We keep getting asked by 200 mm wafer fabs for a machine that washes empty wafer cassettes and their storage boxes, then spins them dry. Today they do it by hand and the carriers come back with particles on them. I want a floor-standing cabinet. Operators load it from the cleanroom side and electricians work on it from the opposite side. It has to turn out at least 30 dry cassettes an hour. A cassette stands 203 mm high, 233 wide and 196 deep and weighs 0.65 kg. Opened boxes must go in too: 222 x 262 mm, base 120 deep, lid 95. Nobody should load below 600 mm or above 1600 mm.

It gets 1.4 x 1.4 m of floor including pipework, not counting open doors, and 2.3 m of height. The floor takes 750 kg, and two people must get it into place without a forklift. The site gives 200 V three-phase at 30 A, DI water at 2 to 3 bar and up to 30 l/min in 25 mm pipe, nitrogen and compressed air at 6 bar in half-inch tube, 50 mm drains, and a 150 mm exhaust duct overhead that pulls 500 Pa. Wash water runs up to 60 °C with a little surfactant. Nothing wet may rust or shed, and drying air must be HEPA-filtered. It must stay locked until everything inside has stopped, and shut itself down if someone forgets a cassette and it runs out of balance.

We'll build about 30 a year. Parts and labour should stay under €60,000 each, and there's no budget for big tooling. We're an ordinary machine builder: machining, sheet metal, welding and plastics work in house, with the usual suppliers for castings, forgings, mouldings, extrusions, coating, circuit boards and rubber.

**Design reasoning**

**How many carriers, and how they sit**

I plan on a 20-minute cycle, still to be proven. Thirty cassettes an hour then means at least ten per load. Three columns of three give 27 an hour, which is too few; four columns of three give 36. I can't stack higher: the third place starts at 1385 mm and ends at 1645, so a fourth would be loaded above 1600. Washing in one tank and drying in another would put two 910 mm bowls side by side, 1820 mm against the 1400 I have. So it is one closed bowl with four "ladders" on a rotor with an upright axis.

At 300 rpm and a radius of 0.3 m the acceleration is 31.4² x 0.3 = 296 m/s², about 30 g. That throws the water off, but it also pushes each cassette outward with 0.65 x 296 = 190 N. A fixed ladder would need an outer gate, opened for every load, whose latch holds that force. Instead each ladder turns on pins. Its closed side, with rails and rods, faces outward when running. For loading it is swung half a turn by hand, so that its open side faces the port. A spring plunger snaps into a conical seat in both positions.

The swing sets the bowl. A ladder's farthest corner is 153 mm from its pivot, and the pivot is at radius 292, so it sweeps to 445 mm inside a bowl of 455 mm radius with nozzle tips at 450. On the inside it passes the cage's braces by 13 mm. In the running position the rotor reaches 423 mm, 27 mm short of the nozzle tips.

The two lower places are 325 mm high inside, so a 262 mm box half can be lifted over the 48 mm hoop that holds it. The top place takes cassettes only.

**Keeping water away from the bearings**

A short shaft through the floor would be simple, but its seal would stand in the water and the whole rotor would hang above both bearings. I put a hollow column up the middle instead. The shaft runs inside it on a 6207 below and a 6209 above, 971 mm apart, and the rotor hangs from the top, so its mass lies between them. The lip seal ends up 1 m above the bowl's floor, under the hub's skirt.

The loaded rotor should weigh about 120 kg without its shaft. At an effective 0.27 m that is 8.7 kg m², and a 22 N m gear motor reaches 300 rpm in 8.7 x 31.4 / 22 = 12 s, before air drag. The motor hangs below the bowl and comes off downward, leaving column and rotor in place.

**Water and air**

Forty-eight nozzles outside and 24 inside wash both sides of a carrier. At 0.3 l/min each they need 21.6 l/min, plus 1 l/min that keeps the header moving between washes. A boost pump makes up for the low supply pressure. The floor falls 1.5 degrees to the outlet.

Three 1500 W heaters warm 400 m³/h by 4500 / (0.111 x 1.2 x 1005) = 34 K. A 610 mm HEPA panel on edge above the lid would reach 1765 + 610 = 2375 mm, over the height limit, so it lies flat. Its face speed is about 0.34 m/s. Air leaves through a vane demister and a stack with a measuring orifice, and the heaters run only if that orifice shows flow.

**The door**

An inflatable seal needs no row of clamps. At 1 bar on a band of about 26,200 mm² it pushes with 2.6 kN. Polypropylene alone would bow and creep, so the white face hides a welded stainless liner with 45 x 8 mm stiles. The hinge stile, held at its ends under half the load, bends about 1.8 mm. The plastic is located by its two middle screws; twelve 8 mm holes let it grow when warm.

One 8 mm pin locks the door. A spring drives it home and air withdraws it, so losing air or power leaves the door locked. Two steel eyes take the load off the cylinder's rod.

**Materials and making at 30 a year**

A €30,000 mould would cost €1,000 a machine in the first year. So the panels are flat polypropylene sheet, routed, and nearly all the wet metal is 316L, laser-cut, folded or rolled, TIG-welded and electropolished. That asks for flat blanks, constant thickness and room for a torch. The frame is 50 x 50 and 25 x 50 steel tube, sawn, welded and powder-coated. Turning is kept for round parts such as the shaft, bearing housings and pivots; the two bearing seats are bored in line after welding. PVDF blocks and PFA tube carry the water to the bowl. Pumps, valves, motor, heaters and switchgear are bought.

**Order of assembly**

Weld and coat the frame; slide in the drip pan with its fluid equipment from the side; fit the drive's base plate; bring the bowl in from the operator side. Lower the column with its shaft, then the baffle; screw the motor on from below; lower the balanced rotor. Lid, air unit and stack follow, then the wired electrical bay on the service face, the loading door, the front panel and the pipework. Side and top panels go on next, and the filters, the grille and the lower panels come last.

**Check against the brief**

- Thirty dry cassettes an hour: 12 per load gives 36 at 20 minutes. To be tested.
- Carriers: met. Ladders are 244 mm wide inside for a 233 mm cassette, the port 320. A ladder takes three cassettes, or one cassette and one opened box.
- Loading height 600 to 1600 mm: met for the hands, which hold a cassette by the walls of its back, with shelves from 729 to 1385. The upper edge of the highest cassette passes 1612 while it is lifted over its stop. Whether the limit covers that edge too is to be asked of the buyer; if so, the ladders must sit 12 mm lower.
- Floor and height: met. 1262 x 1224 mm of 1400 x 1400 over guard foot and floor brackets; 2085 high, 2105 with the feet wound right out, against 2300.
- Two working sides: met, with the loading door on one face and the electrical bay on the opposite one.
- 750 kg: I estimate 600 kg dry, possibly 675. To be weighed.
- Moved by two people: four 250 kg castors, of which three can carry 750 kg. Pushing effort to be tested.
- 30 A: met with the motor at its rated load. The worst phase adds up to 13 + 6 + 3 + 2 = 24 A.
- Water: met on flow, 22.6 of 30 l/min at the nozzles' rating; spray pressure to be tested at 2 bar supply.
- Water at 60 °C: to be tested. The PVC drain pipes with their valve and the door's polycarbonate pane are at the top of their range there. Two pumps dose the surfactant; it may craze the pane, which must be tested with it or changed to another plastic. Under pressure PVC won't do: a 16 bar pipe keeps only about a fifth of its rating, 16 x 0.2 = 3.2 bar. With its stop valve shut, the return pipe gets the supply's 3 bar and up to 3 more from the boost pump, and a burst could scald someone. So the supply and return pipes, with their valves, elbows and bulkheads, are PVC-C, which costs more. A 16 bar pipe of it keeps about half, 16 x 0.5 = 8 bar, against 3 + 3 = 6; the valves, elbows and bulkheads are bought for 6 bar at 60 °C, which leaves nothing for the surge of a closing valve: they need a higher rating, or the header a relief valve.
- Water, nitrogen, air, drain and duct connections: met, with 25 mm water sockets, half-inch gas fittings, 50 mm drains and a 150 mm stack.
- Exhaust: the air path should lose 400 to 450 Pa of the 500. To be tested; whether the last 50 Pa covers filters loaded with dust has to be worked out. The machine won't dry properly without the site's pull.
- HEPA air: the panel is bought to that grade; its seat needs a leak test.
- Nothing wet rusts or sheds: to be tested. Bowl and rotor are 316L, with plastics and rubber for the rest. The weak point is the lip seal's track: it has to be hard, but a hardened steel such as 440C can rust in the damp air under the skirt, above clean carriers. So it is a 316L sleeve with a ground chromium-oxide coating from an outside coater; how the lip wears on it has to be tested.
- Locked until standstill: the drive's standstill signal frees the lock, and its logic has its own 24 V feed. To be tested, power cut included.
- Forgotten cassette: a pickup on the column trips at 4 mm/s, where I expect 11 or more. To be tested.
- €60,000: not costed. Flat sheet, no moulds, repeated parts and bought units serve it.

Still open: the loaded machine's first critical speed should be about 460 rpm, only half as much again as drying speed, and must be measured; if it is lower, column or frame must be stiffened. The door's bending adds 1.8 mm to the 2 mm gap that the seal closes, but the seal is drawn only 7 mm high in a space of 6: it must be bought with a stroke that takes it to 7.8 mm or more, or the stiles need more depth. Opposite ladders must be loaded alike. A sensor counts the ladders' rail tips in one slow turn before each cycle; it misses a ladder 4 degrees off its seat, while the plunger pulls in from about 5, so that overlap is thin. Friction at the plunger could use it up, so every ladder must be tried a few degrees off its seat. One that stays there needs a stronger plunger or a wider seat.

design.py (build123d, millimetres) builds the pieces and their assembly, and ends with product, the parts list, where each made piece names the folder of its shop programs. Part 1 of 11:

FILE: design.py
"""Centrifugal wafer cassette and box cleaner. The service face lies at y = 0, the operator face at y = DEPTH."""
from functools import cache
from math import asin, cos, degrees, dist, radians, sin, sqrt

from build123d import *


# Frame. A box is (left, right, bottom, top); on a face it is seen from outside, from the face's middle and the floor.
WIDTH, HEIGHT = 990, 2045
DEPTH = 1120
SERVICE, RIGHT, FRONT, LEFT = range(4)
TUBE, POST_W, TUBE_WALL, TUBE_R = 50, 25, 2.5, 3
BASE_Z, MID_Z = 50, 545
SILL_Z, BEAM_Z, HEAD_Z = BASE_Z + TUBE, MID_Z + TUBE, HEIGHT - POST_W
OPEN_X, OPEN_Y = WIDTH / 2 - POST_W, DEPTH / 2 - TUBE
BEAM_X, SLEEVE_D, SLEEVE_CHAMFER, VENT_D = 110, 18, 1.5, 4
TAB, TAB_T, TAB_HOLE = (0, 25, -20, 20), 3, 13
POST_GUSSET, GUSSET_SNIPE = (0, 70, SILL_Z, MID_Z), 6
SERVICE_TAB_Z, SIDE_TAB_Z, LOW_TAB_Z = (650, 1310, 1965), (700, 1310, 1920), (160, 460)
TOP_TAB_X, BEARER_W, BEARER_H = (-422, 0, 422), 25, 15
CLEAT_Z, CLEAT_POST_Z = (605, 2010), (690, 1320, 1950)
CLEAT_PANEL_Z, CATCH_Z, CATCH_D, CATCH_L = (640, 1215, 1790), (1850, 1990), 12, 8
HEADER_PATH, HEADER_T = [(1.75, 0), (1.75, -33.25), (14.75, -33.25), (14.75, -52)], 1.5
CORNER, CORNER_T, FOOT_AT, CASTOR_AT = 150, 10, 25, 100
FOOT_H, FOOT_BOSS_D, FOOT_BOSS_L = 86, 28, 40
BRACKET_PATH, BRACKET_T, BRACKET_W = [(-1.5, 112), (-1.5, 1.5), (-52, 1.5)], 3, 82
BRACKET_U = {SERVICE: (-408, 408), FRONT: (-348, 410)}
BRACKET_PITCH, BRACKET_BOLT_Z, ANCHOR_Y = 52, 90, 33
TRIM_SCREWS = [(-458, 77), (458, 77)]
GUARD_TUBE, GUARD_WALL, GUARD_OUT, GUARD_Y, GUARD_Z, GUARD_LEG_Z = 30, 2, 260, (10, 587), 563, 74
GUARD_BAR_T, GUARD_BOLT_Y, GUARD_HOLE, GUARD_HOLE_PITCH = 5, (90, 300, 510), 5, 180

# Panels
PANEL_T, GAP, BEVEL = 12, 1.5, 4
UPPER_PANEL = (-OPEN_X + GAP, OPEN_X - GAP, BEAM_Z + GAP, HEAD_Z - GAP)
LOWER_PANEL = (-OPEN_X + GAP, OPEN_X - GAP, SILL_Z, 504)
SIDE_PANEL = (-OPEN_Y + GAP, OPEN_Y - GAP, BEAM_Z + GAP, HEAD_Z - GAP)
SKIRT_PANEL = (-OPEN_Y + GAP, OPEN_Y - GAP, SILL_Z + GAP, MID_Z - GAP)
PIPE_SEAM_U, SEAM_TAB_U = 115, 23
FACILITY_PANEL, PIPE_PANEL = (SKIRT_PANEL[0], PIPE_SEAM_U - GAP / 2, *SKIRT_PANEL[2:]), (PIPE_SEAM_U + GAP / 2, *SKIRT_PANEL[1:])
APRON, APRON_Y, APRON_Z = [(0, 0), (0, -16), (36, -20), (36, -17)], (250, 440), 160
TOP_PANEL, TOP_T = (TUBE - WIDTH / 2 + GAP, WIDTH / 2 - TUBE - GAP, TUBE + GAP, DEPTH - TUBE - GAP), 6
PULL, PULL_HOLE, LOWER_PULLS = (97, 38), (90, 30), [(-314, 238), (314, 238)]

# Operator face
SEAM_Z = 1823
FRONT_PANEL, GRILLE_FRAME = (*UPPER_PANEL[:3], SEAM_Z - 0.5), (*UPPER_PANEL[:2], SEAM_Z + 0.5, UPPER_PANEL[3])
GRILLE_OPENING, GRILLE, GRILLE_HOLE, GRILLE_PITCH = (-436, 436, 1846, 1988), (-443, 443, 1827, 2007), 5, 10
GRILLE_SCREWS = [(u, z) for u in (-380, 0, 380) for z in (1834, 2000)]
DOORWAY, HINGE_NOTCHES = (-227, 231, 677, 1782), [(-272, -226, 1752, 1789), (-272, -226, 670, 709)]
RECESS, BUTTON_PLATE = (251, 427, 1293, 1445), (238, 440, 1277, 1461)
BUTTON_PLATE_SCREWS = [(u, z) for u in (270, 408) for z in (1284, 1454)]
FRONT_BUTTONS = {"White": (311, 1395), "Black": (367, 1395), "Blue": (339, 1368), "Yellow": (311, 1341), "Green": (367, 1341)}
BUTTON_HOLE = 22.5  # IEC 60947-5-1
CONSOLE, CONSOLE_T, DISPLAY, FRONT_EMO = (236, 471, 1461, 1598), 8, (255, 361, 1525, 1568), (307, 1492)
CONSOLE_CUTOUT, KEYPAD_SLOT, CONSOLE_THREAD = (244, 440, 1475, 1583), (385, 415, 1574, 1578), 5.2
CONSOLE_SCREWS = [(u, z) for u in (260, 430) for z in (1468, 1591)]
DISPLAY_SCREWS = [(u, z) for u in (258, 358) for z in (1520, 1573)]
KEYPAD = (373, 467, 1478, 1587)
KEYPAD_TAIL = 30
TOWER_U, TOWER_Z, TOWER_D, TOWER_BASE, LENS_H, LENS_PITCH = -334, 1324, 40, 92, 59, 67
TOWER_SCREW_Z, TOWER_CABLE_Z = (20, 340), 50
LENS_FLUTES, LENS_FLUTE_D, FLUTE_DEPTH, TOWER_SEAM = range(15, 166, 15), 5, 0.6, (47, 48)
TAG, TAG_SCREWS = (325, 405, 994, 1022), [(332, 1008), (398, 1008)]

# Loading door, about its middle
DOOR_Z, DOOR_W, DOOR_H, PANE_W, PANE_T, LINER_T = 1228, 444, 1074, 406, 8, 3
DOOR_BACK = PANEL_T + PANE_T + LINER_T
STILE_T, STILE_BACK, DOOR_RAIL_T, DOOR_RAIL_BACK, PANE_HOLE = 8, (15, 60), 10, (5, 27), 8  # depths from the door's face
LINER_W, LINER_H, RAIL_EAR, REBATE_PLAY = DOOR_W - 2 * STILE_T, DOOR_H - 2 * DOOR_RAIL_T, 30, (2, 0.5)  # play along the door and in depth
DOOR_BOSS_D, DOOR_BOSS_L, DOOR_BOSS_SPIGOT, DOOR_BOSS_THREAD, PANE_BOSS_HOLE = 16, 9, (10, 9), 13, 13
PANE_GASKET, PANE_GASKET_T, PANE_GROOVE_DEPTH = (7, 14), 4, 2.7  # from and to, round a window
WINDOWS, WINDOW_BEVEL = [(-151, 151, 35, 467), (-151, 151, -467, -35)], 2
WET_SCREWS = [(u, 0) for u in (-145, 145)]
RIM_SCREWS = [(u, z) for u, _ in WET_SCREWS for z in (-508, 508)] + [(u, z) for u in (-191, 191) for z in (-325, -108, 108, 325)]
DOOR_SCREWS = RIM_SCREWS + WET_SCREWS
HANDLE_U, HANDLE_SPAN, HANDLE_OUT, HANDLE_D, HANDLE_R = 213, 128, 34, 12, 18
PIVOT_U, PIVOT_BACK, PIVOT_D, ARM_T, BLOCK_T, DOOR_SWING = -247, 9, 8, 6, 10, 110
HINGE_BUSH_D, HINGE_BORE, HINGE_FLANGE = 11, 8.15, 1.6
QUADRANT_Z, QUADRANT_T, QUADRANT_R, HOOK_R, HOOK_W = (-480, 480), 8, (34, 56), 82, 18
BUFFER_U, BUFFER, BUFFER_T = -175, (16, 24), 4
BLOCK_SCREW_X = (-2, 13)
KEEPER_U, KEEPER_T, LOCK_BACK, LOCK_STROKE, DOOR_SWITCH_Z = 193, 4, 50, 15, -220
LOCK_EYE_Z, LOCK_EYE_T, LOCK_PORT, LOCK_SWITCH = (-9, 4), 5, (0, 0, -67), (0, -16.5, -14)
SAFETY_SWITCH_Z, DOOR_MAGNET_D = 440, 10
LOCK_SCREWS = [(KEEPER_U + u, -30) for u in (-8, 8)]
PORT_SWITCHES = [(KEEPER_U, z) for z in (DOOR_SWITCH_Z, SAFETY_SWITCH_Z)]

# Bowl, about its axis
BOWL_Y, BOWL_R, SHELL_T = 623, 455, 2
FLOOR_Z, FLOOR_T, RIM_Z, RIM_T, RIM_R, GASKET_T, LID_T = 615, 5, 1752, 8, 430, 2, 3
WET_Z, LID_Z = FLOOR_Z + FLOOR_T, RIM_Z + RIM_T + GASKET_T
LID_TOP = LID_Z + LID_T
LID_CIRCLE, LID_SCREWS, AIR_INLET = 886, 12, 260
BOWL_EARS = [(x, y) for x in (457, -457) for y in (-160, 160)]
PORT_W, PORT_H, COLLAR_T, JAMB_Y = 320, 966, 3, 424
PORT_FLANGE, PORT_BACK, PORT_T = (-272, 211, -565, 565), 29, 6
DOOR_ROOM = [(-280, -184, -505, 505), (-225, -184, -541, 541), (184, 220, 520, 570), (184, 220, -570, -520)]  # in the flange, for the door's stiles and rails
STILE_SWEEP_R = 65
GUSSET_Z, GUSSET_T = (692, 1738), 5
PORT_R, SEAL_BAND, RETAINER_T, SEAL_STEM, STEM_L = 7, (5, 15), 4, (PORT_W / 2 + 10, -100), 12
PORT_Y = DEPTH - PORT_BACK - PORT_T - BOWL_Y
RINSE_ANGLES, GAS_ANGLES = (31, 121, 211, 301), (38, 128, 218, 308)
OUTER_TUBE, INNER_TUBE, MANIFOLD_WALL, GAS_JET = 25, 20, 3, 1
OUTER_R, INNER_R = BOWL_R + SHELL_T + OUTER_TUBE / 2, 80
INNER_RINSE_ANGLES, INNER_GAS_ANGLES = (202.5, 247.5, 292.5, 337.5), (157.5, 112.5, 67.5, 22.5)
OUTER_JET_Z, INNER_JET_Z = range(770, 1673, 82), range(790, 1541, 150)
G18, G14, G38, G12, G34, G114 = (9.73, 0.907), (13.16, 1.337), (16.66, 1.337), (20.96, 1.814), (26.44, 1.814), (41.91, 2.309)  # ISO 228 pipe threads
STACK_ANGLE, STACK_R, STACK_D, STACK_T, STACK_TOP = 234, 555, 150, 1.5, 2085
STACK_FLANGE_D, STACK_FLANGE_T, STACK_CIRCLE, STACK_BOSS_Z = 186, 5, 170, (870, 920)
STACK_BOSS_D, STACK_BOSS_L, ORIFICE_D, ORIFICE_T = 20, 12, 120, 2
DEMISTER_D, DEMISTER_T, DEMISTER_Z, DEMISTER_OFFSET = 220, 2, (685, 845), 33  # off the stack's axis, clear of bowl and bay
VANE_H, VANE_PITCH, VANE_T = 70, 16, 0.6
STACK_X, STACK_Y = STACK_R * cos(radians(STACK_ANGLE)), BOWL_Y + STACK_R * sin(radians(STACK_ANGLE))
TROUGH_PATH, TROUGH_T, TROUGH_R = [(-81, 0), (-81, -70), (-30, -100), (30, -100), (81, -70), (81, 0)], 2, (360, 635)
DRAIN_BORE, DRAIN_L, DRAIN_Z, DRAIN_RELIEF = 34, 44, 400, (38.5, 22, 28)
SLOPE, SLOPE_T, SLOPE_EDGE, WELD_GAP, SEAT_GAP = 1.5, 2, 350, 0.1, 0.25
SEAT_D, SEAT_BORE, SEAT_T = 285, 190, 15
FLOOR_WINDOW, FLOOR_WINDOW_R, FLOOR_WINDOW_ANGLES = 200, 315, range(60, 301, 48)  # from the outlet
BAFFLE_D, BAFFLE_BORE, BAFFLE_T, BAFFLE_CIRCLE, BAFFLE_LIFT, PILLAR_H = 850, 295, 2, 660, 25, 40
LADDER_SENSOR_ANGLE, SENSOR_WELL_Z, SENSOR_WELL_BORE, SENSOR_THREAD_L = 68, 1698, 13, 14

# Column and drive
BASE_PLATE, BASE_BOLTS = (-140, 140, -180, 180), [(x, y) for x in (-BEAM_X, BEAM_X) for y in (-155, 155)]
FEED_HOLE, HEAD_POCKET = 24, (15, 9)
FLANGE_D, FLANGE_T, FLANGE_CIRCLE, SPIGOT_D, COLUMN_SCREW_L, BASE_BOLT_L = 275, 20, 220, 90, 55, 65
COLUMN_D, COLUMN_BORE, HOUSING_D, COLUMN_Z, HEAD_TOP, STAY_Z = 89, 79, 110, (700, 1556), 1626, 1578
LOW_BEARING_Z, TOP_BEARING_Z, CAP_T, CAP_CIRCLE = 626, 1596, 16, 98
LOW_BEARING, TOP_BEARING, LIP_SEAL = (35, 72, 17), (45, 85, 19), (55, 72, 8)  # bore, outside and width of 6207, 6209 and seal
SEAL_SLEEVE_Z = TOP_BEARING_Z + TOP_BEARING[2]
FLOAT = 0.5
CIRCLIP_Z = LOW_BEARING_Z - FLOAT - 2.5
SHAFT_D, SHAFT_Z, HUB_Z, HUB_BORE, SLEEVE_SEAL_Z, LOCK_THREAD_Z = 60, 549, 1650, 40, 1638, (612, 624)
MOTOR_Z, MOTOR_CIRCLE, MOTOR_PILOT, MOTOR_FLANGE_D, MOTOR_FLANGE_T, LANTERN_FOOT = 480, 130, 70, 145, 10, 22
LANTERN_D, LANTERN_H, LANTERN_WEB, LANTERN_CIRCLE, HOME_SWITCH_Z = 130, 117, 12, 116, 94
SWITCH_FLAT, KEY_HOLE, CAM_T, CAM_R, COUPLING_D = 63, 10, 10, 44, 65
COUPLING_Z, SET_SCREW = 539, [(0, -25)]
PICKUP_ANGLE, PICKUP_Z, PICKUP_LEAD = 315, 1535, (25, 0, 12.5)
CONDUIT_D, CONDUIT_BORE, CONDUIT_TOP, CONDUIT_STAY_Z, GLAND_L = 16, 10, 1450, 1400, 18

# Rotor and ladders; a ladder's x points outward from its pivot
LADDER_ANGLES, LADDER_R = (90, 180, 270, 0), 292
RING_Z, WHEEL_Z, WHEEL_T, RING_D, RING_BORE = 688, 1682, 12, 410, 300
CAGE_POST_D, CAGE_CIRCLE, HUB_CIRCLE, HUB_SPIGOT, SPOKE_W = 25, 356, 92, 60, 100
BRACE_T, BRACE_BAYS, BRACE_RISE, BRACE_FOOT = 4, 4, 235, 24
RAIL_TOP, SENSOR_GAP = 1679, 2.5
POST_SPIGOT_D, POST_SPIGOT_L, EYE_CIRCLE, BALANCE_CIRCLE = 18, 4, 220, 380
DOWEL_D, SUPPORT_DOWELS = 6, [(178 - LADDER_R, y) for y in (-36, 36)]
SUPPORT_SCREWS = [(175 - LADDER_R, y) for y in (-20, 20)]
JOURNAL_D, BUSH_D, BUSH_FLANGE, DETENT_R = 16, 22, 3, 45
DETENT_TRACK_R, DETENT_HOLE, DETENT_SEAT_D, NOSE_R = 55, 4, 8, 4
JOURNAL_PLAY = 0.2  # pressing the bush in takes 0.07 of it
LADDER_END_PLAY = 1.5
LADDER_Z, END_T, LADDER_HALF, LADDER_T, LADDER_X = (729, 1645), 8, 122, 3, (-80, 88)
SHELF_Z, CROSSBAR_Z = (1057, 1385), (765, 1002, 1146, 1362, 1628)
STRAP_X, STRAP_T, STRAP_H, CROSSBAR_SCREW_Y = 107, 4, 30, 42
CARRIER_RAIL_D, CARRIER_RAILS = 8, [(90, -103), (90, 103)]
HOOP_D, HOOP_X, HOOP_SPAN, HOOP_H, HOOP_R = 6, -117, 132, 24, 10
BOX_W, BOX_L, BOX_DEPTHS, BOX_WALL = 222, 262, (120, 95), 2.5  # the storage box of a 200 mm cassette: its base and its lid
BOX_HOOP_SPAN, BOX_HOOP_H, BOX_PLAY, HOOP_RIB_W = 90, 48, 4, 22
ROD_X, ROD_Y, ROD_D, ROD_EYE, ROD_POINT, UPPER_ROD_Z, LOWER_ROD_Z = 116, 69, 12, 12.2, 20, (1265, 1676), (725, 1215)

# Air unit
PLENUM, PLENUM_L, PLENUM_Y, PLENUM_T, HEATER_WALL_T, FILTER_DECK_Z, FILTER_DECK_T = 560, 620, 30, 2, 6, 1838, 2
DUCT_H, SHIELD_T = 44, 1.5
FILTER_DECK, FILTER, FILTER_H = (-440, 440, -350, 479), 610, 70
FILTER_Z = FILTER_DECK_Z + FILTER_DECK_T
HEATER_Y, HEATER_L, PROBE_Y, PROBE_L = (145, 205, 265), 555, (75, 25), 250
HEATER_Z = LID_TOP + DUCT_H / 2
IONISER_Y, IONISER_L, IONISER_HEAD, BLANKET_R, BLANKET_LEAD = -60, 400, 55, 355, (0, -136, 5)
CLAMP_L, CLAMP_T, CLAMP_SCREWS = 520, 3, [(24, y) for y in (-220, 0, 220)]
FILTER_GASKET_T, FILTER_LIFT, FILTER_GUIDE = 6, 4, (12, 560, 8)  # the gasket is squeezed from 6 to 4
HOOD_HALF, HOOD_H, HOOD_T, PREFILTER = 415, 170, 1.5, (826, 168, 48)
PREFILTER_STOPS = [(x, FILTER_DECK[3] - PREFILTER[2] - 8.5) for x in (-390, 390)]
HOOD_SCREWS = [(x, y) for x in (-429, 429) for y in (-230, 360)]

# Fluid bay
PAN, PAN_H, PAN_T, PAN_SCREW_AT = (-465, 465, 60, 1060), 30, 1.5, (130, 30)
DECK, DECK_T, DECK_SCREW_L = (-410, 410, 80, 1040), 15, 25
DECK_Z = SILL_Z + PAN_T + PILLAR_H + DECK_T
PAN_BEARER_X, PILLAR_X, PILLAR_Y, PILLAR_PLATE = (-140, 110), 390, (95, 372, 740, 1025), (0, 75, -25, 25)
SIDE_PILLARS = [(PILLAR_X, 600), *[(-PILLAR_X, y) for y in PILLAR_Y[1:-1]]]
DECK_PILLARS = [(x, y) for x in PAN_BEARER_X for y in PILLAR_Y] + [(x, y) for x in (-PILLAR_X, PILLAR_X) for y in PILLAR_Y[::3]] + SIDE_PILLARS
MOTOR_SLOT = (-70, 230, BOWL_Y - 70, BOWL_Y + 70)  # the motor is let down into it and drawn aside
MOTOR_NOTCH_AT, MOTOR_NOTCH_D = (173, 1070), 112  # where it is let down again, to pass under the header strip
PIPE_Z, PIPE_D, WASTE_D, WASTE_X, RECLAIM_Y = 185, 25, 50, -670, 328
PORT_Z, SPRAY_LINE_Y = PIPE_Z - DECK_Z, (145, 230)
TRUNK_D, TRUNK_BORE, BRANCH_D, BRANCH_BORE, PFA_WALL, TUBE_GRIP = 19, 15, 12.7, 9.5, 1.6, 10  # 3/4 and 1/2 inch PFA tube, and its length inside a nut
SUPPLY, RETURN = (-600, 555, 400), (-650, 482, 300)  # x and y of the riser, y of the bulkhead
GAS_INLET_Y, GAS_INLET_Z, REGULATOR_Y, GAUGE_Y, GAUGE_Z = (540, 470), 330, (700, 900), (640, 760, 880), 470
DISTRIBUTOR_L, DISTRIBUTOR_W, DISTRIBUTOR_PORTS = 190, 40, (-68, -34, 0, 34, 68)
GALLERY_D, PORT_THREAD, PORT_DEPTH = 11.8, 11, 18
BOTTLE_AT, BOTTLE_D, HOLDER_D, HOLDER_H, HOLDER_SEAT = (316, 920), 150, 160, 50, 2

# Service face
BAY_OPENING = (-245, 442, 683, 1978)
BAY_DOOR, BAY_DOOR_T, BAY_DOOR_Y, BAY_DOOR_SWING = (-220, 439, 687, 1974), 2, 10, 147.5
BAY_WINDOW, DOOR_PULL = (-149, 347, 865, 1491), (389, 1606)
SCREEN, SCREEN_T, SCREEN_HOLE, SCREEN_PITCH = (-182, 378, 834, 1525), 1, 7, 10
SCREEN_SCREWS = [(x, z) for x in (-166, 362) for z in (853, 888, 1182, 1476, 1506)] + [(118, 853), (118, 1506)]
LATCHES, LATCH_HOLE = [(388, 806), (388, 1695)], 9
HINGE_X, HINGE_Y, HINGE_SCREW_X, KNUCKLE = -224, 9, -236, 13.4
LONG_HINGE, LONG_HINGE_SCREWS = (751, 1421), range(767, 1408, 128)
SHORT_HINGE, SHORT_HINGE_SCREWS = (1886, 1953), (1899, 1939)
DOOR_CORNER_R, FOLD_SETBACK, HINGE_FOLD, LEAF_T, FLAP_SCREW_Y = 32, 48, 18, 1.5, 19.5
EDGE_FOLD, SHORT_FOLD, SHORT_FLAP_SCREWS = 14, (1885, 1938), (1897, 1927)
CONTROL_PLATE, CONTROL_T = (-244, 0, 1609, 1882), 6
SPARE_HINGE_HOLE = LONG_HINGE_SCREWS[-1] + LONG_HINGE_SCREWS.step
CONTROL_SCREWS = [(HINGE_SCREW_X, 1635), (HINGE_SCREW_X, 1856), (-9, 1667), (-9, 1843)]
DISCONNECT, SERVICE_EMO, HOST_PORT, JACK_PITCH = (-168, 1821), (-78, 1677), (-78, 1635), 47
DISCONNECT_SCREWS, DISCONNECT_EAR = [(-30, 0), (30, 0)], 8
EMO_LEGEND_SCREW = 45
SERVICE_BUTTONS = {"Green": (-104.5, 1770), "Black": (-51.5, 1770), "White": (-78, 1731)}
BREAKER, BREAKER_SCREWS = (-205, -132, 1655, 1706), [(-213.5, 1680.5), (-123.5, 1680.5)]
DISCONNECT_LEGEND, BREAKER_LEGEND, PORT_LEGEND, LEGEND_T = (-207, -129, 1751, 1776), (-207, -129, 1640, 1653), (-104, -52, 1615, 1628), 1.5

# Electrical bay; a unit on the back wall is its box and its depth
BAY, BAY_T, BAY_Y = (-250, 443, 630, 1985), 2, 140
BAY_LIP_X, BAY_FLANGE_Y, BAY_TAB_X = -228, 18, (-180, 373)
BAY_GLAND_X, BAY_GLAND_Y, GROMMET_HOLE, BARB = (-190, 383), 95, 32, 0.3
BACK_GROMMETS, SIDE_GROMMETS, DIVIDER_GROMMET = [(277, 1200), (352, 925)], [(66, 1385), (110, 1085)], (112, 1263)  # x or y, and z
HOSE_SLOT, HOSE_SLOT_AT = (20, 110), (98, 1181)
WALL_SOCKETS = {  # plug, cut-out and place of each connector in the back wall
    "heaters": ("Mega-Fit 2x4", (24.5, 13.4), (115, 1955)), "blankets": ("Mini-Fit 2x2", (10, 10), (65, 1955)), "operator": ("Micro-Fit 2x10", (31.3, 7.3), (15, 1955)),
    "sensors": ("Micro-Fit 2x12", (37.3, 7.3), (410, 983)), "pumps": ("Mini-Fit 2x3", (14.2, 10), (412, 867)), "guards": ("Micro-Fit 2x4", (13.3, 7.3), (-35, 1955))}
INLINE_PAIRS = {"plate": ("Mini-Fit 2x5", (-96, 60, 1595)), "ladder": ("M8 3", (270, 1000, 1800)), "pickup": ("M8 3", (85, 730, 520))}
LUG_T, STUD_FLANGE_T, TOOTHED_T, EARTH_SCREW_L = 0.8, 2, 0.6, 6
MAINS_AT, HUB_H, HUB_THREAD = (BAY_GLAND_X[0], BAY_GLAND_Y), 24, 15
WALL_UNITS = {
    "Main contactor": ((-222, -160, 1456, 1540), 90), "Heater contactor": ((-125, -60, 1456, 1536), 80),
    "Distribution block": ((-195, -128, 1305, 1374), 65), "Motor contactor": ((-161, -91, 804, 888), 108),
    "Control transformer": ((-205, -143, 685, 757), 85), "Motor drive": ((32, 305, 655, 815), 115),
    "Line filter": ((131, 182, 937, 1034), 45), "Vibration monitor": ((145, 254, 1082, 1236), 60),
    "Leak monitor": ((288, 339, 1097, 1163), 35), "Temperature limiter": ((309, 344, 960, 1031), 50),
    "Pilot valve bank": ((363, 423, 1131, 1231), 60), "Air pressure switch": ((392, 432, 1018, 1058), 35),
    "Exhaust pressure switch": ((392, 432, 897, 947), 40), "Braking resistor": ((409, 437, 687, 837), 54),
    "Guard relay": ((-130, -85, 1745, 1835), 45)}  # the guard relay, behind the control plate
FAN, FAN_T, FAN_PITCH, FAN_AT, FAN_LIFT, FAN_OPENING, FAN_WIRE = 92, 38, 82.5, (320, 732), 56, 84, 1.6
FAN_PATH, FAN_FEET = [(-1, FAN_LIFT + FAN / 2), (-1, 1), (58, 1)], [(50, -32), (50, 32)]
LOGIC_BOARD, BOARD_T, BOARD_LIFT = (118, 416, 1282, 1656), 1.6, 12
LOGIC_SCREWS = [(x, z) for x in (125, 267, 409) for z in range(1315, 1649, 111)]
BOARD_HOLE, REGULATORS, REGULATOR_HOLE, REGULATOR_LEGS, REGULATOR_SINK_T = 4.3, [(278, 1572), (353, 1572)], 3.5, 16.66, 1.2  # TO-220, lying
REGULATOR_PINS, REGULATOR_PIN_D = [(2.54 * k, REGULATOR_LEGS) for k in (-1, 0, 1)], 1
SERIAL_PORTS = [(x, 1291) for x in (135, 394)]
CHOKE_BOARD, CHOKE_AT, CHOKE_PITCH = (209, 284, 958, 1068), (246.5, 1020), 63.2
COVER_T = 2  # the thickest polycarbonate that the laser cuts clean
CONTACTOR_COVER, TRANSFORMER_COVER = (-224, -40, 1432, 1566), (-224, -124, 652, 790)
BREAKER_COVER, RELAY_COVER = (-164, -56, 912, 1186), (154, 434, 1730, 1965)
TALL_SPACER, BREAKER_SPACER, CHOKE_SPACER, RELAY_SPACER = 110, 80, 60, 40
BRANCH_X, BRANCH_Z, RAIL_L, SHORT_RAIL_L = -110, (968, 1049, 1130), 290, 130
SAFETY_RELAY, SHORT_RAIL_AT = (-76, 696), (-45, 696)
SINK_X, SINK_Z, SINK_W, SINK_L, SINK_H, SINK_BASE = (200, 294, 388), 1830, 93, 240, 55, 8
SINK_GAPS, FIN_PITCH, FIN_ROOT = 5, 18, 4.5
SINK_SCREWS, SINK_TAPS = [(-2 * FIN_PITCH, -110), (2 * FIN_PITCH, 110)], [(k * FIN_PITCH, z) for k in (-2, 2) for z in (-90, 90)]
RELAY_Z, RELAY_PITCH = (-16, 76), 47.6
EARTH_BAR, EARTH_SCREW_Z, EARTH_PITCH = (26, 41, 1484, 1588), (1492, 1580), 12.5
LATCH_PATH, LATCH_W = [(-14, -1), (15, -1), (15, 1 + BAY_DOOR_Y - BAY_Y), (44, 1 + BAY_DOOR_Y - BAY_Y)], 28
LATCH_SCREWS, INTERLOCK_SCREWS = [(33, -7), (33, 7)], [(0, -24), (0, -46)]
DIVIDER_PATH, DIVIDER_Z = [(-17, 13), (-1, 13), (-1, 139), (-36, 139)], (912, 1882)
DIVIDER_SCREWS = [(-27, z) for z in (935, 1240, 1590, 1865)]
SUPPLY_Z, SUPPLY_Y, SUPPLY_SIZE = (1021, 1745), 70, (62, 100, 214)
STRIP_Z, STRIP_Y, STRIP_PITCH = (1470, 1531, 1592), 76, 11
FUSE_Z, FUSE_Y, FUSE_PANEL_H, FUSE_HOLE = 1350, 48, 192, 12.5
FUSES = [(x, z) for z in range(80, -81, -32) for x in (18.5, 40.5, 62.5)]
SOCKET_Z, SOCKET_Y, SOCKET_PANEL_H, RELAY_SOCKETS = 1200, 100, 86, [(46, z) for z in (-26, 0, 26)]
SUPPLY_FIXINGS, STRIP_FIXINGS = [(-30, -85), (30, 85)], [(-48, 0), (48, 0)]  # along y and z
FUSE_FIXINGS, SOCKET_FIXINGS = [(-18, -65), (-18, 65)], [(-30, -30), (-30, 30)]

# Holes
CLEAR = {3: 3.4, 4: 4.5, 5: 5.5, 6: 6.6, 8: 9, 10: 11, 16: 17.5}  # ISO 273, by the screw's size
PANEL_HOLE, INSERT_HOLE, PILOT_HOLE, PIN_GRIP = 6, 5, 2.3, 0.02

# Materials and finishes
FRAME_STEEL = ("mild steel S235", "#dedccd paint")
WHITE_PP, CREAM_PP = ("PP", "#e3e6ef plastic"), ("PP", "#e6e5dc plastic")
STAINLESS, WETTED = ("stainless steel 304", "stainless steel"), ("stainless steel 316L", "stainless steel")
ALUMINIUM, ALUMINIUM_SHEET = ("aluminium 6061-T6", "aluminium"), ("aluminium 5052-H32", "aluminium")
SILICONE, PEEK = ("silicone", "#b5482a rubber"), ("PEEK", "#b9a98c plastic")
SPONGE = ("foam", "black rubber")  # closed-cell EPDM
CLEAR_PC, EPDM, BOARD = ("PC V0", "clear"), ("rubber EPDM", "black rubber"), ("FR4", "#0d6b45 plastic")
GREY_PVC, DARK_PVC = ("PVC-C", "#85878a plastic"), ("PVC", "#26282b plastic")
BLACK, GREY, WHITE, STEEL = "black plastic", "#9a9da0 plastic", "white plastic", "stainless steel"

ADD, CUT = Mode.ADD, Mode.SUBTRACT
PX, NX, PY, NY, UP, DOWN = (1, 0, 0), (-1, 0, 0), (0, 1, 0), (0, -1, 0), (0, 0, 1), (0, 0, -1)
MIDDLE, ORIGIN, FLIP = ((0, 0),), (0, 0, 0, 0), Rot(180, 0, 0)


# ---------------------------------------------------------------- boxes, patterns and places

def mid(box):
    return (box[0] + box[1]) / 2, (box[2] + box[3]) / 2


def size(box):
    return box[1] - box[0], box[3] - box[2]


def centred(w, h, at=(0, 0)):
    return at[0] - w / 2, at[0] + w / 2, at[1] - h / 2, at[1] + h / 2


def grown(box, by):
    return box[0] - by, box[1] + by, box[2] - by, box[3] + by


def corners(box, inset=0):
    return [(u, v) for u in (box[0] + inset, box[1] - inset) for v in (box[2] + inset, box[3] - inset)]


def around(r, angles):
    return [(r * cos(radians(a)), r * sin(radians(a))) for a in angles]


def bolt_circle(d, n, start=0):
    return around(d / 2, [start + 360 * k / n for k in range(n)])


def side(k, back=0, z=0):
    """Upright in the middle of a face of the cabinet: x runs along it, y into the cabinet."""
    return Pos(0, DEPTH / 2, z) * Rot(0, 0, 90 * k) * Pos(0, back - (WIDTH if k % 2 else DEPTH) / 2, 0)


def face(k, u, z, back=0):
    """Flat on a face of the cabinet: y is up, z points outward."""
    return side(k, back, z) * Pos(u, 0, 0) * Rot(90, 0, 0)


def service(u, z, back=0):
    return face(SERVICE, u, z, back)


def front(u, z, back=0):
    return face(FRONT, u, z, back)


def bowl(z, angle=0, r=0):
    """On or around the rotor's axis: x points away from it."""
    return Pos(0, BOWL_Y, z) * Rot(0, 0, angle) * Pos(r, 0, 0)


def spread(place, points, z=0):
    return [place * Pos(u, v, z) for u, v in points]


# ---------------------------------------------------------------- features

def datum(box):
    """The sketch plane that puts the middle of the box on the piece's origin."""
    return Plane((-mid(box)[0], -mid(box)[1], 0), PX, UP)


def rect(box, r=0, mode=ADD):
    with Locations(mid(box)):
        RectangleRounded(*size(box), r, mode=mode) if r else Rectangle(*size(box), mode=mode)


def holes(d, points=MIDDLE):
    with Locations(*points):
        Circle(d / 2, mode=CUT)


def outline(points, mode=ADD):
    turn = sum(a[0] * b[1] - b[0] * a[1] for a, b in zip(points, [*points[1:], points[0]]))
    Polygon(*(points if turn > 0 else points[::-1]), align=None, mode=mode)


def stretch(sketch, start, end, mode=ADD, axis="Z", about=ORIGIN):
    """Extrudes a sketch from start to end along an axis; it is drawn in x, y for Z, in y, z for X and in x, z for Y."""
    plane = {"Z": Plane.XY.offset(start), "X": Plane.YZ.offset(start), "Y": Plane.XZ.offset(-end)}[axis]
    u, v = mid(about)
    extrude(sketch.moved(plane.location * Pos(-u, -v)), end - start, dir=plane.z_dir, mode=mode)


def block(boxes, start, end, r=0, mode=ADD, axis="Z", about=ORIGIN):
    with BuildSketch() as plan:
        for box in boxes if isinstance(boxes, list) else [boxes]:
            rect(box, r)
    stretch(plan.sketch, start, end, mode, axis, about)


def pocket(boxes, start, end, r=0, axis="Z", about=ORIGIN):
    block(boxes, start, end, r, CUT, axis, about)


def boss(d, start, end, at=MIDDLE, axis="Z", about=ORIGIN, mode=ADD):
    with BuildSketch() as plan, Locations(*at):
        Circle(d / 2)
    stretch(plan.sketch, start, end, mode, axis, about)


def drill(d, start, end, at=MIDDLE, axis="Z", about=ORIGIN):
    boss(d, start, end, at, axis, about, CUT)


def hexagon(flats, start, end, mode=ADD, axis="Z", at=MIDDLE):
    with BuildSketch() as plan, Locations(*at):
        RegularPolygon(flats / 2, 6, major_radius=False)
    stretch(plan.sketch, start, end, mode, axis)


def prism(points, start, end, mode=ADD, axis="Z"):
    with BuildSketch() as plan:
        outline(points)
    stretch(plan.sketch, start, end, mode, axis)


def turned(profile, mode=ADD):
    """Revolves a closed profile of (diameter, z) about the z axis."""
    with BuildSketch(Plane.XZ) as half:
        outline([(d / 2, z) for d, z in profile])
    revolve(half.sketch.faces(), Axis.Z, mode=mode)


def groove(root, start, end):
    """Round the outside of a turned piece."""
    turned([(root, start), (2 * root, start), (2 * root, end), (root, end)], CUT)


def tapped(size_, depth, plane, at=MIDDLE, spare=3):
    """Blind threads in the face on that plane. The tap drill goes some spare pitches deeper and ends in its point."""
    d, pitch = size_
    core, floor = round(d - pitch, 1), -depth - spare * pitch
    with BuildPart() as hole:
        turned([(0, 0), (d, 0), (d, -depth), (core, -depth), (core, floor), (0, floor - 0.3 * core)])
    with Locations(plane), Locations(*at):
        add(hole.part, mode=CUT)


def hoop(d, span, high, r):
    """Round bar bent to a U, with its feet on z = 0 along y."""
    with BuildLine(Plane.YZ) as path:
        FilletPolyline((-span / 2, 0), (-span / 2, high), (span / 2, high), (span / 2, 0), radius=r)
    with BuildSketch() as section, Locations((0, -span / 2)):
        Circle(d / 2)
    sweep(section.sketch.face(), path.line)


def bent(path, t, start, end, axis="Z"):
    """Sheet of thickness t along the middle line path. The inside radius is t, and 1 more from 3 mm sheet on."""
    r = t + (t >= 3)
    points = [Vector(p) for p in path]
    ways = [(b - a).normalized() for a, b in zip(points, points[1:])]
    rims = {1: [], -1: []}
    for point, before, after in zip(points, [ways[0], *ways], [*ways, ways[-1]]):
        mitre = Vector(-before.Y - after.Y, before.X + after.X) * (t / 2 / (1 + before.dot(after)))
        turn = before.cross(after).Z
        for hand, rim in rims.items():
            rim.append((point + mitre * hand, 0 if abs(turn) < 1e-6 else r if turn * hand > 0 else r + t))
    rim = rims[-1] + rims[1][::-1]
    with BuildSketch() as section:
        outline([(p.X, p.Y) for p, _ in rim])
        for point, radius in sorted((corner for corner in rim if corner[1]), key=lambda corner: corner[1]):
            fillet(section.vertices().sort_by_distance(point)[0], radius)
    stretch(section.sketch, start, end, ADD, axis)


def box_tube(w, h, length, wall=TUBE_WALL, mitres=(0, 0), r=TUBE_R):
    """A length of tube along x about its middle; a mitred end is long on the -y side."""
    half = length / 2
    block(centred(w, h), -half, half, r, axis="X")
    pocket(centred(w - 2 * wall, h - 2 * wall), -half, half, max(r - wall, 0), axis="X")
    for way, mitred in zip((-1, 1), mitres):
        if mitred:
            prism([(way * half, -w / 2), (way * half, w / 2), (way * (half - w), w / 2)], -h, h, CUT)


def bevelled_opening(box, r, t, bevel, about=ORIGIN):
    pocket(box, 0, t, r, about=about)
    with BuildSketch(datum(about).offset(t)) as mouth:
        rect(grown(box, bevel), r + bevel)
    extrude(-mouth.sketch.face(), bevel, taper=45, mode=CUT)


def row_pitch(pitch):
    return round(pitch * sqrt(3) / 2, 1)


def perforations(field, d, pitch, screws, screw_d):
    """Staggered holes over the field by column and row; the sheet is left whole round its screws."""
    (w, h), (cu, cv), rise = size(field), mid(field), row_pitch(pitch)
    across, rows = int((w - d - pitch / 2) / pitch) + 1, int((h - d) / rise) + 1
    spots = {(i, j): (cu + (i - (across - 0.5 - j % 2) / 2) * pitch, cv + (j - (rows - 1) / 2) * rise) for j in range(rows) for i in range(across)}
    return {key: p for key, p in spots.items() if all((p[0] - u) ** 2 + (p[1] - v) ** 2 > (d / 2 + screw_d) ** 2 for u, v in screws)}


def perforated(box, field, d, pitch, screws, screw_d):
    """The face of a perforated sheet."""
    spots, (ou, ov) = perforations(field, d, pitch, screws, screw_d).values(), mid(box)
    rims = [Wire.make_circle(dia / 2, Plane((u - ou, v - ov, 0))) for dia, points in ((d, spots), (screw_d, screws)) for u, v in points]
    return Face(Wire.make_rect(*size(box)), rims)


def ring(d, bore, t, hole=0, points=()):
    """A disc, ring or length of round tube, standing on z = 0."""
    with BuildPart() as part:
        with BuildSketch():
            Circle(d / 2)
            holes(bore)
            if hole:
                holes(hole, points)
        extrude(amount=t)
    return part.part


def flanged_bush(bore, d, length, flange_d, flange):
    """A polymer bush that is pressed into a hole of d, from z = 0 down."""
    tight = d + 0.06
    with BuildPart() as part:
        turned([(bore, -length), (tight - 0.6, -length), (tight, 1 - length), (tight, 0), (flange_d, 0), (flange_d, flange), (bore, flange)])
    return part.part


def plate(box, t, r=0, hole=0, points=()):
    """A rectangular plate about its middle, with one size of hole."""
    with BuildPart() as part:
        with BuildSketch(datum(box)):
            rect(box, r)
            if hole:
                holes(hole, points)
        extrude(amount=t)
    return part.part


# ---------------------------------------------------------------- the parts list

PIECES, PLACES = {}, {}


def made(name, stock, places, **words):
    PIECES[name] = {"folder": name.lower().replace(" ", "_"), "material": stock[0], "finish": stock[1], **words}
    PLACES[name] = places if isinstance(places, list) else [places]


def bought(name, what, places, finish=None, grams=None, **words):
    PIECES[name] = {"bought": what, **({"finish": finish} if finish else {}), **({"grams": grams} if grams else {}), **words}
    PLACES[name] = places if isinstance(places, list) else [places]


def thread(male, size_, start, end, at=MIDDLE, axis="Z"):
    point = {"Z": lambda u, v, w: [u, v, w], "X": lambda u, v, w: [w, u, v], "Y": lambda u, v, w: [u, w, v]}[axis]
    return [{"male": male, "d": size_[0], "pitch": size_[1], "from": point(*p, start), "to": point(*p, end)} for p in at]


MALE, FEMALE = True, False
M3, M4, M5, M6, M8, M10, M12, M16 = (3, 0.5), (4, 0.7), (5, 0.8), (6, 1), (8, 1.25), (10, 1.5), (12, 1.75), (16, 2)
M12_FINE, M25, M30, M35 = (12, 1), (25, 1.5), (30, 1.5), (35, 1.5)
HEADS = {"ISO4762": {4: (7, 4, 3), 5: (8.5, 5, 4), 6: (10, 6, 5), 8: (13, 8, 6), 10: (16, 10, 8), 12: (18, 12, 10)},
         "ISO7380": {3: (5.7, 1.65, 2), 4: (7.6, 2.2, 2.5), 5: (9.5, 2.75, 3), 6: (10.5, 3.3, 4)},
         "ISO7045": {2.5: (5, 2.1, 0), 3: (5.6, 2.4, 0), 4: (8, 3.1, 0), 5: (9.5, 3.7, 0)}, "TAPPING": {2.9: (5.5, 2.4, 0)},
         "ISO10642": {4: (9, 2.5, 2.5)}, "ISO4017": {6: (10, 4, 0), 8: (13, 5.3, 0), 10: (16, 6.4, 0)}}
WASHERS = {6: (12, 6.4, 1.6), 8: (16, 8.4, 1.6), 10: (20, 10.5, 2)}
CLINCH_D = 6.4
NUTS = {3: (5.5, 2.4), 4: (7, 3.2), 5: (8, 4.7), 8: (13, 6.8), 12: (18, 10.8), 16: (24, 14.8)}

@cache
def make_standard(code):
    """Screws, nuts, washers, pins and inserts by their designation."""
    kind, sizes = code.split()
    d, length = ([float(n) for n in sizes.lstrip("M").split("x")] + [0])[:2]
    if kind in ("ISO7089", "NYLON"):
        return ring(*WASHERS[d])
    with BuildPart() as part:
        if kind == "ISO4032":
            hexagon(NUTS[d][0], 0, NUTS[d][1])
            drill(d, 0, NUTS[d][1])
        elif kind == "INSERT":
            turned([(d, 0), (d + 1, 0), (d + 1, -length), (d, -length)])
        elif kind == "CLINCH":
            turned([(d, -0.9), (CLINCH_D, -0.9), (CLINCH_D, 0), (8.7, 0), (8.7, 2), (d, 2)])
        elif kind == "ISO2338":
            boss(d, 0, length)
            chamfer(part.edges().filter_by(GeomType.CIRCLE), d / 10)
        elif kind == "ISO4026":
            boss(d, -length, 0)
            hexagon(d / 2, -d / 2, 0, CUT)
        elif kind == "ORING":
            Torus((d + length) / 2, length / 2)
        else:
            across, high, key = HEADS[kind][d]
            head = {"ISO4762": [(d, 0), (across, 0), (across, high)], "ISO4017": [(d, 0)], "ISO10642": [(d, -high), (across, 0)],
                    "ISO7380": [(d, 0), (across, 0), (across, 0.2 * high), (0.45 * across, high)]}
            head = head.get(kind, [(d, 0), (across, 0), (across, 0.45 * high), (0.6 * across, high)])
            top = head[-1][1]
            turned([(0, -length), (d, -length), *head, (0, top)])
            if kind == "ISO4017":
                hexagon(across, 0, high)
            elif key:
                hexagon(key, top - 0.55 * high, top, CUT)
            else:
                pocket([centred(d, d / 5), centred(d / 5, d)], high / 2, high)
    return part.part


def with_washer(code, d, bore, t):
    """A screw or nut on its captive washer, which stands on z = 0."""
    with BuildPart() as part:
        boss(d, 0, t)
        drill(bore, 0, t)
        with Locations((0, 0, t)):
            add(make_standard(code))
    return part.part


# ---------------------------------------------------------------- terminals of the bought units

def ways(middle, step=UP, n=1):
    return [tuple(Vector(middle) + Vector(step) * (k - (n - 1) / 2)) for k in range(n)]


def gland(at, out=UP):
    return {"cable": ("lead", out, PX if out == UP else UP, [at])}


PILOT_X, PILOT_Z = 22, [11.5 * k - 40.25 for k in range(8)]
SCREW_HEADS, GLAND_D, GLAND_H = {"fork M3": 5.5, "fork M4": 7}, 10, 8
TERMINALS = {  # each row's kind, the way its wires leave, the axis of its screws or width of its tabs, and its places, in the unit's own axes
    "Disconnect switch": {"line": ("ferrule", NY, PX, ways((0, -28, 48), (20, 0, 0), 3)), "load": ("ferrule", PY, PX, ways((0, 28, 48), (20, 0, 0), 3))},
    "Main breaker": {"line": ("ferrule", PY, PX, ways((0, 48, -44), (25, 0, 0), 3)), "load": ("ferrule", NY, PX, ways((0, -48, -44), (25, 0, 0), 3))},
    "Main contactor": {"line": ("fork M4", PY, UP, ways((0, 34, 50), (20, 0, 0), 3)), "load": ("fork M4", NY, UP, ways((0, -34, 50), (20, 0, 0), 3)),
                       "control": ("ferrule", PY, PX, ways((0, 42, 18), (8, 0, 0), 6))},
    "Heater contactor": {"line": ("fork M4", NY, UP, ways((0, -32, 40), (20, 0, 0), 3)), "load": ("fork M4", PY, UP, ways((0, 32, 40), (20, 0, 0), 3)),
                         "control": ("ferrule", PY, PX, ways((0, 40, 14), (8, 0, 0), 4))},
    "Motor contactor": {"line": ("fork M4", NX, UP, ways((-27, 0, 56), (0, -22, 0), 3)), "load": ("fork M4", PX, UP, ways((27, 0, 56), (0, -22, 0), 3)),
                        "control": ("ferrule", PX, PY, ways((35, 0, 25), (0, 8, 0), 4))},
    "Distribution block": {"line": ("ferrule", PY, PX, ways((0, 26.5, 45), (21, 0, 0), 3)),
                           **{f"load {k + 1}": ("ferrule", NY, PX, ways((0, -26.5, 57 - 8 * k), (21, 0, 0), 3)) for k in range(5)}},
    "Branch breaker": {"line": ("ferrule", PY, PX, ways((0, 42, 45), (25, 0, 0), 3)), "load": ("ferrule", NY, PX, ways((0, -42, 45), (25, 0, 0), 3))},
    "Control transformer": {"windings": ("ferrule", PX, UP, ways((39, 0, 50), (0, 0, 8), 5))},
    "Safety relay": {"inputs": ("ferrule", PY, PX, ways((0, 35, 90), (5, 0, 0), 4)), "contacts": ("ferrule", PY, PX, ways((0, 50, 68), (5, 0, 0), 4))},
    "Guard relay": {"inputs": ("ferrule", PY, PX, ways((0, 45, 25), (8, 0, 0), 4)), "contacts": ("ferrule", NY, PX, ways((0, -45, 25), (8, 0, 0), 4))},
    **dict.fromkeys(("Valve supply", "Logic supply"), {"line": ("ferrule", PX, PY, ways((46, 18, 112), (0, 9, 0), 3)), "load": ("ferrule", PX, PY, ways((46, 18, -112), (0, 9, 0), 3))}),
    "Terminal strip": {f"{name} {k + 1}": ("fork M4", (0, 0, way), PX, ways((9, 2 * STRIP_PITCH * (k - 1.5), 6 * way), (0, STRIP_PITCH, 0), 2))
                       for name, way in (("upper", 1), ("lower", -1)) for k in range(4)},
    "Fuse holder": {"tabs": ("spade 4.8", DOWN, PX, ways((0, 0, -34), (0, 6, 0), 2))},
    "Control relay": {"lugs": ("solder", DOWN, PX, [(x, y, -18) for x in (-9, 0, 9) for y in (-4, 4)])},
    "Solid state relay": {"load": ("fork M4", PY, UP, ways((0, 22, 23), (28, 0, 0), 2)), "control": ("fork M4", NY, UP, ways((0, -22, 23), (28, 0, 0), 2))},
    "Line filter": {"line": ("spade 6.3", NY, PX, [(-12, -48.5, 28), (-12, -48.5, 14), (12, -48.5, 28)]), "load": ("spade 6.3", PY, PX, ways((0, 48.5, 24), (20, 0, 0), 2))},
    "Braking resistor": {"upper": ("spade 6.3", UP, PY, [(0, 60, 54)]), "lower": ("spade 6.3", UP, PY, [(0, -60, 54)])},
    "Vibration monitor": {"supply": ("fork M4", PX, UP, ways((42, 30.5, 66), (0, -9.5, 0), 5)), "input": ("fork M4", PX, UP, ways((42, -21.75, 66), (0, -9.5, 0), 6))},
    "Leak monitor": {"supply": ("fork M3", PY, UP, ways((0, 29, 17.5), (12, 0, 0), 3)), "input": ("fork M3", NY, UP, ways((0, -29, 17.5), (12, 0, 0), 3))},
    "Temperature limiter": {"supply": ("fork M3", PY, UP, ways((0, 29.5, 25), (9, 0, 0), 3)), "input": ("fork M3", NY, UP, ways((0, -29.5, 25), (9, 0, 0), 2))},
    "Pilot valve bank": {name: ("lead", NX, PY, [(-30, z + dz, 48) for z in zs for dz in (-2, 2)]) for name, zs in (("lower", PILOT_Z[:4]), ("upper", PILOT_Z[4:]))},
    "Air pressure switch": {"tabs": ("spade 4.8", UP, PX, ways((-10, 0, 29), (0, 8, 0), 2))},
    "Exhaust pressure switch": {"tabs": ("spade 4.8", UP, PX, ways((-10, 0, 34), (0, 8, 0), 2))},
    "Bay interlock": {"tabs": ("spade 4.8", PY, PX, ways((6, 30, -38), (0, 0, 12), 2))},
    **dict.fromkeys(("Contact block", "Lamp block"), {"screws": ("ferrule", UP, PY, ways((0, 0, 44), (0, 12, 0), 2))}),
    "Host socket": {"cups": ("solder", DOWN, PX, [(2.76 * (7 - k), 1.42, -16) for k in (2, 3, 7)])},  # IEC 60807-3
    "Boost pump": gland((0, 175, 158)), "Flow meter": gland((0, 0, 80)), "Metering pump": gland((-20, -10, 118)), "Gas heater": gland((40, 0, 88)),
    "Surfactant bottle": gland((0, 14, 280)), "Leak sensor": gland((0, -10, 20))}


def terminals(name):
    """A unit's screw heads, tabs, solder lugs, wire entries and cable glands."""
    for by, out, across, points in TERMINALS[name].values():
        with Locations(*[Plane(point, across, out) for point in points]):
            if by in SCREW_HEADS:
                Cylinder(SCREW_HEADS[by] / 2, 6, rotation=(0, 90, 0))
            elif by.startswith("spade"):
                Box(float(by.split()[1]), 0.8, 14)
            elif by == "solder":
                Box(2, 0.8, 5, align=(Align.CENTER, Align.CENTER, Align.MAX))
            elif points[1:]:
                Cylinder(min(2.75, 0.35 * dist(*points[:2])), 8, mode=CUT)
            else:
                Cylinder(GLAND_D / 2, GLAND_H, align=(Align.CENTER, Align.CENTER, Align.MAX))


# ---------------------------------------------------------------- frame

def bracket_bolts(k):
    return [(u + way * BRACKET_PITCH / 2, BRACKET_BOLT_Z) for u in BRACKET_U[k] for way in (-1, 1)]


def vent(wall_z):
    """Lets the air out of a tube that is welded shut."""
    drill(VENT_D, *sorted((0, wall_z)))


def rail(h, length, mitred=False):
    with BuildPart() as part:
        box_tube(TUBE, h, length, mitres=(mitred, mitred))
        vent(-h)
    return part.part


def sill(k):
    with BuildPart() as part:
        box_tube(TUBE, TUBE, WIDTH, mitres=(1, 1))
        drill(6, -TUBE / 2, TUBE_WALL - TUBE / 2, bracket_bolts(k), "Y", (0, 0, BASE_Z, SILL_Z))
        drill(5, -TUBE / 2, TUBE_WALL - TUBE / 2, TRIM_SCREWS, "Y", (0, 0, BASE_Z, SILL_Z))
    return part.part


def make_service_sill():
    return sill(SERVICE)


def make_front_sill():
    return sill(FRONT)


def make_side_sill():
    return rail(TUBE, DEPTH, mitred=True)


def make_service_post():
    with BuildPart() as part:
        box_tube(TUBE, POST_W, HEAD_Z - SILL_Z)
        vent(POST_W)
    return part.part


def make_front_post():
    with BuildPart() as part:
        box_tube(TUBE, POST_W, HEAD_Z - SILL_Z)
        drill(5, 0, POST_W / 2, [(z, 0) for z in CLEAT_POST_Z], about=(SILL_Z, HEAD_Z, 0, 0))
        vent(POST_W)
    return part.part


def make_cross_rail():
    return rail(TUBE, 2 * OPEN_X)


def make_right_rail():
    return rail(TUBE, 2 * OPEN_Y)


def make_left_rail():
    with BuildPart() as part:
        box_tube(TUBE, TUBE, 2 * OPEN_Y)
        drill(6, -TUBE / 2, 0, [(DEPTH / 2 - y, GUARD_Z) for y in GUARD_BOLT_Y], "Y", (0, 0, MID_Z, BEAM_Z))
        vent(-TUBE)
    return part.part


def make_drive_beam():
    with BuildPart() as part:
        box_tube(TUBE, TUBE, 2 * OPEN_Y)
        drill(SLEEVE_D, -TUBE / 2, TUBE / 2, [(BOWL_Y + y - DEPTH / 2, 0) for _, y in BASE_BOLTS[:2]])
        vent(-TUBE)
    return part.part


OUTRIGGER_L = WIDTH / 2 - BEAM_X - 1.5 * TUBE


def make_outrigger():
    """Ties a drive beam to the side rail, so that the column can't rock."""
    return rail(TUBE, OUTRIGGER_L)


def make_beam_sleeve():
    """Its chamfers take the welds, which are dressed flush."""
    end = [(CLEAR[10], 0), (SLEEVE_D - 2 * SLEEVE_CHAMFER, 0), (SLEEVE_D, SLEEVE_CHAMFER)]
    with BuildPart() as part:
        turned(end + [(d, TUBE - z) for d, z in end[::-1]])
    return part.part


def make_top_cross_rail():
    return rail(POST_W, WIDTH, mitred=True)


def make_top_side_rail():
    return rail(POST_W, DEPTH, mitred=True)


def make_header_strip():
    """Its lip stops short of the post gussets."""
    with BuildPart() as part:
        bent(HEADER_PATH, HEADER_T, -OPEN_X + 0.5, OPEN_X - 0.5, "X")
        pocket([grown(centred(2 * size(POST_GUSSET)[0], TUBE, (way * OPEN_X, PANEL_T + TUBE / 2)), 0.5) for way in (-1, 1)], HEADER_PATH[-1][1], 0)
    return part.part


def make_post_gusset():
    """Welded to post, sill and cross rail, it keeps the frame from swaying with the rotor. The lower panel's magnets catch on it."""
    w, h = size(POST_GUSSET)
    with BuildPart() as part:
        with BuildSketch() as plan:
            rect(centred(w, h, (w / 2, 0)))
            chamfer(plan.vertices().group_by(Axis.X)[0], GUSSET_SNIPE)
        extrude(amount=TAB_T)
    return part.part


def make_corner_plate():
    with BuildPart() as part:
        with BuildSketch() as plan:
            rect((0, CORNER, 0, CORNER))
            chamfer(plan.vertices().sort_by_distance((0, 0, 0))[0], 6)
            holes(CLEAR[16], [(FOOT_AT, FOOT_AT)])
            holes(M12[0], [(CASTOR_AT, CASTOR_AT)])
            holes(6, [PAN_SCREW_AT])
        extrude(amount=CORNER_T)
    return part.part


def make_pan_bearer():
    """Runs from sill to sill under a row of the deck's pillars."""
    return rail(POST_W, 2 * OPEN_Y)


def make_pillar_plate():
    return plate(PILLAR_PLATE, CORNER_T)


def make_foot_boss():
    return ring(FOOT_BOSS_D, M16[0], FOOT_BOSS_L)


def make_bowl_pad():
    return plate(centred(20, 40), FLOOR_Z - BEAM_Z, 0, 6, MIDDLE)


def tab(hole):
    with BuildPart() as part:
        with BuildSketch() as plan:
            rect(TAB)
            fillet(plan.vertices().group_by(Axis.X)[-1], 5)
            holes(hole, [(TAB_HOLE, 0)])
        extrude(amount=TAB_T)
    return part.part


def make_plain_tab():
    return tab(CLEAR[4])


def make_tapped_tab():
    return tab(5)


def post_tabs(k, heights, back):
    half = OPEN_Y if k % 2 else OPEN_X
    return [face(k, way * half, z, back + TAB_T) * Rot(0, 0, 90 + 90 * way) for way in (-1, 1) for z in heights]


def tab_holes(k, heights):
    return [(way * ((OPEN_Y if k % 2 else OPEN_X) - TAB_HOLE), z) for way in (-1, 1) for z in heights]


SEAM_TABS = [(PIPE_SEAM_U + way * SEAM_TAB_U, z, up) for z, up in ((SILL_Z, 1), (MID_Z, -1)) for way in (-1, 1)]
FACILITY_SCREWS = tab_holes(LEFT, LOW_TAB_Z) + [(u, z + up * TAB_HOLE) for u, z, up in SEAM_TABS]


def make_floor_bracket():
    with BuildPart() as part:
        bent(BRACKET_PATH, BRACKET_T, -BRACKET_W / 2, BRACKET_W / 2, "X")
        fillet(part.edges().filter_by(Axis.Y).group_by(Axis.Z)[-1], 4)
        for x in (-BRACKET_PITCH / 2, BRACKET_PITCH / 2):
            pocket(centred(7, 22, (x, BRACKET_BOLT_Z + 3)), -BRACKET_T, 0, 3.4, "Y")
            pocket((x - 5, x + 5, -70, 5 - ANCHOR_Y), 0, BRACKET_T, 4.9)
    return part.part


def levelling_foot(d, pad, high):
    with BuildPart() as part:
        turned([(0, 0), (pad, 0), (pad, 5), (d + 8, 14), (d, 14), (d, high), (0, high)])
        hexagon(d + 3, 14, 24)
    return part.part


def make_levelling_foot():
    """Winds in by 11, which sets the machine on its castors, and out by 20."""
    return levelling_foot(16, 60, FOOT_H)


def make_guard_foot():
    return levelling_foot(12, 48, GUARD_LEG_Z + 20)
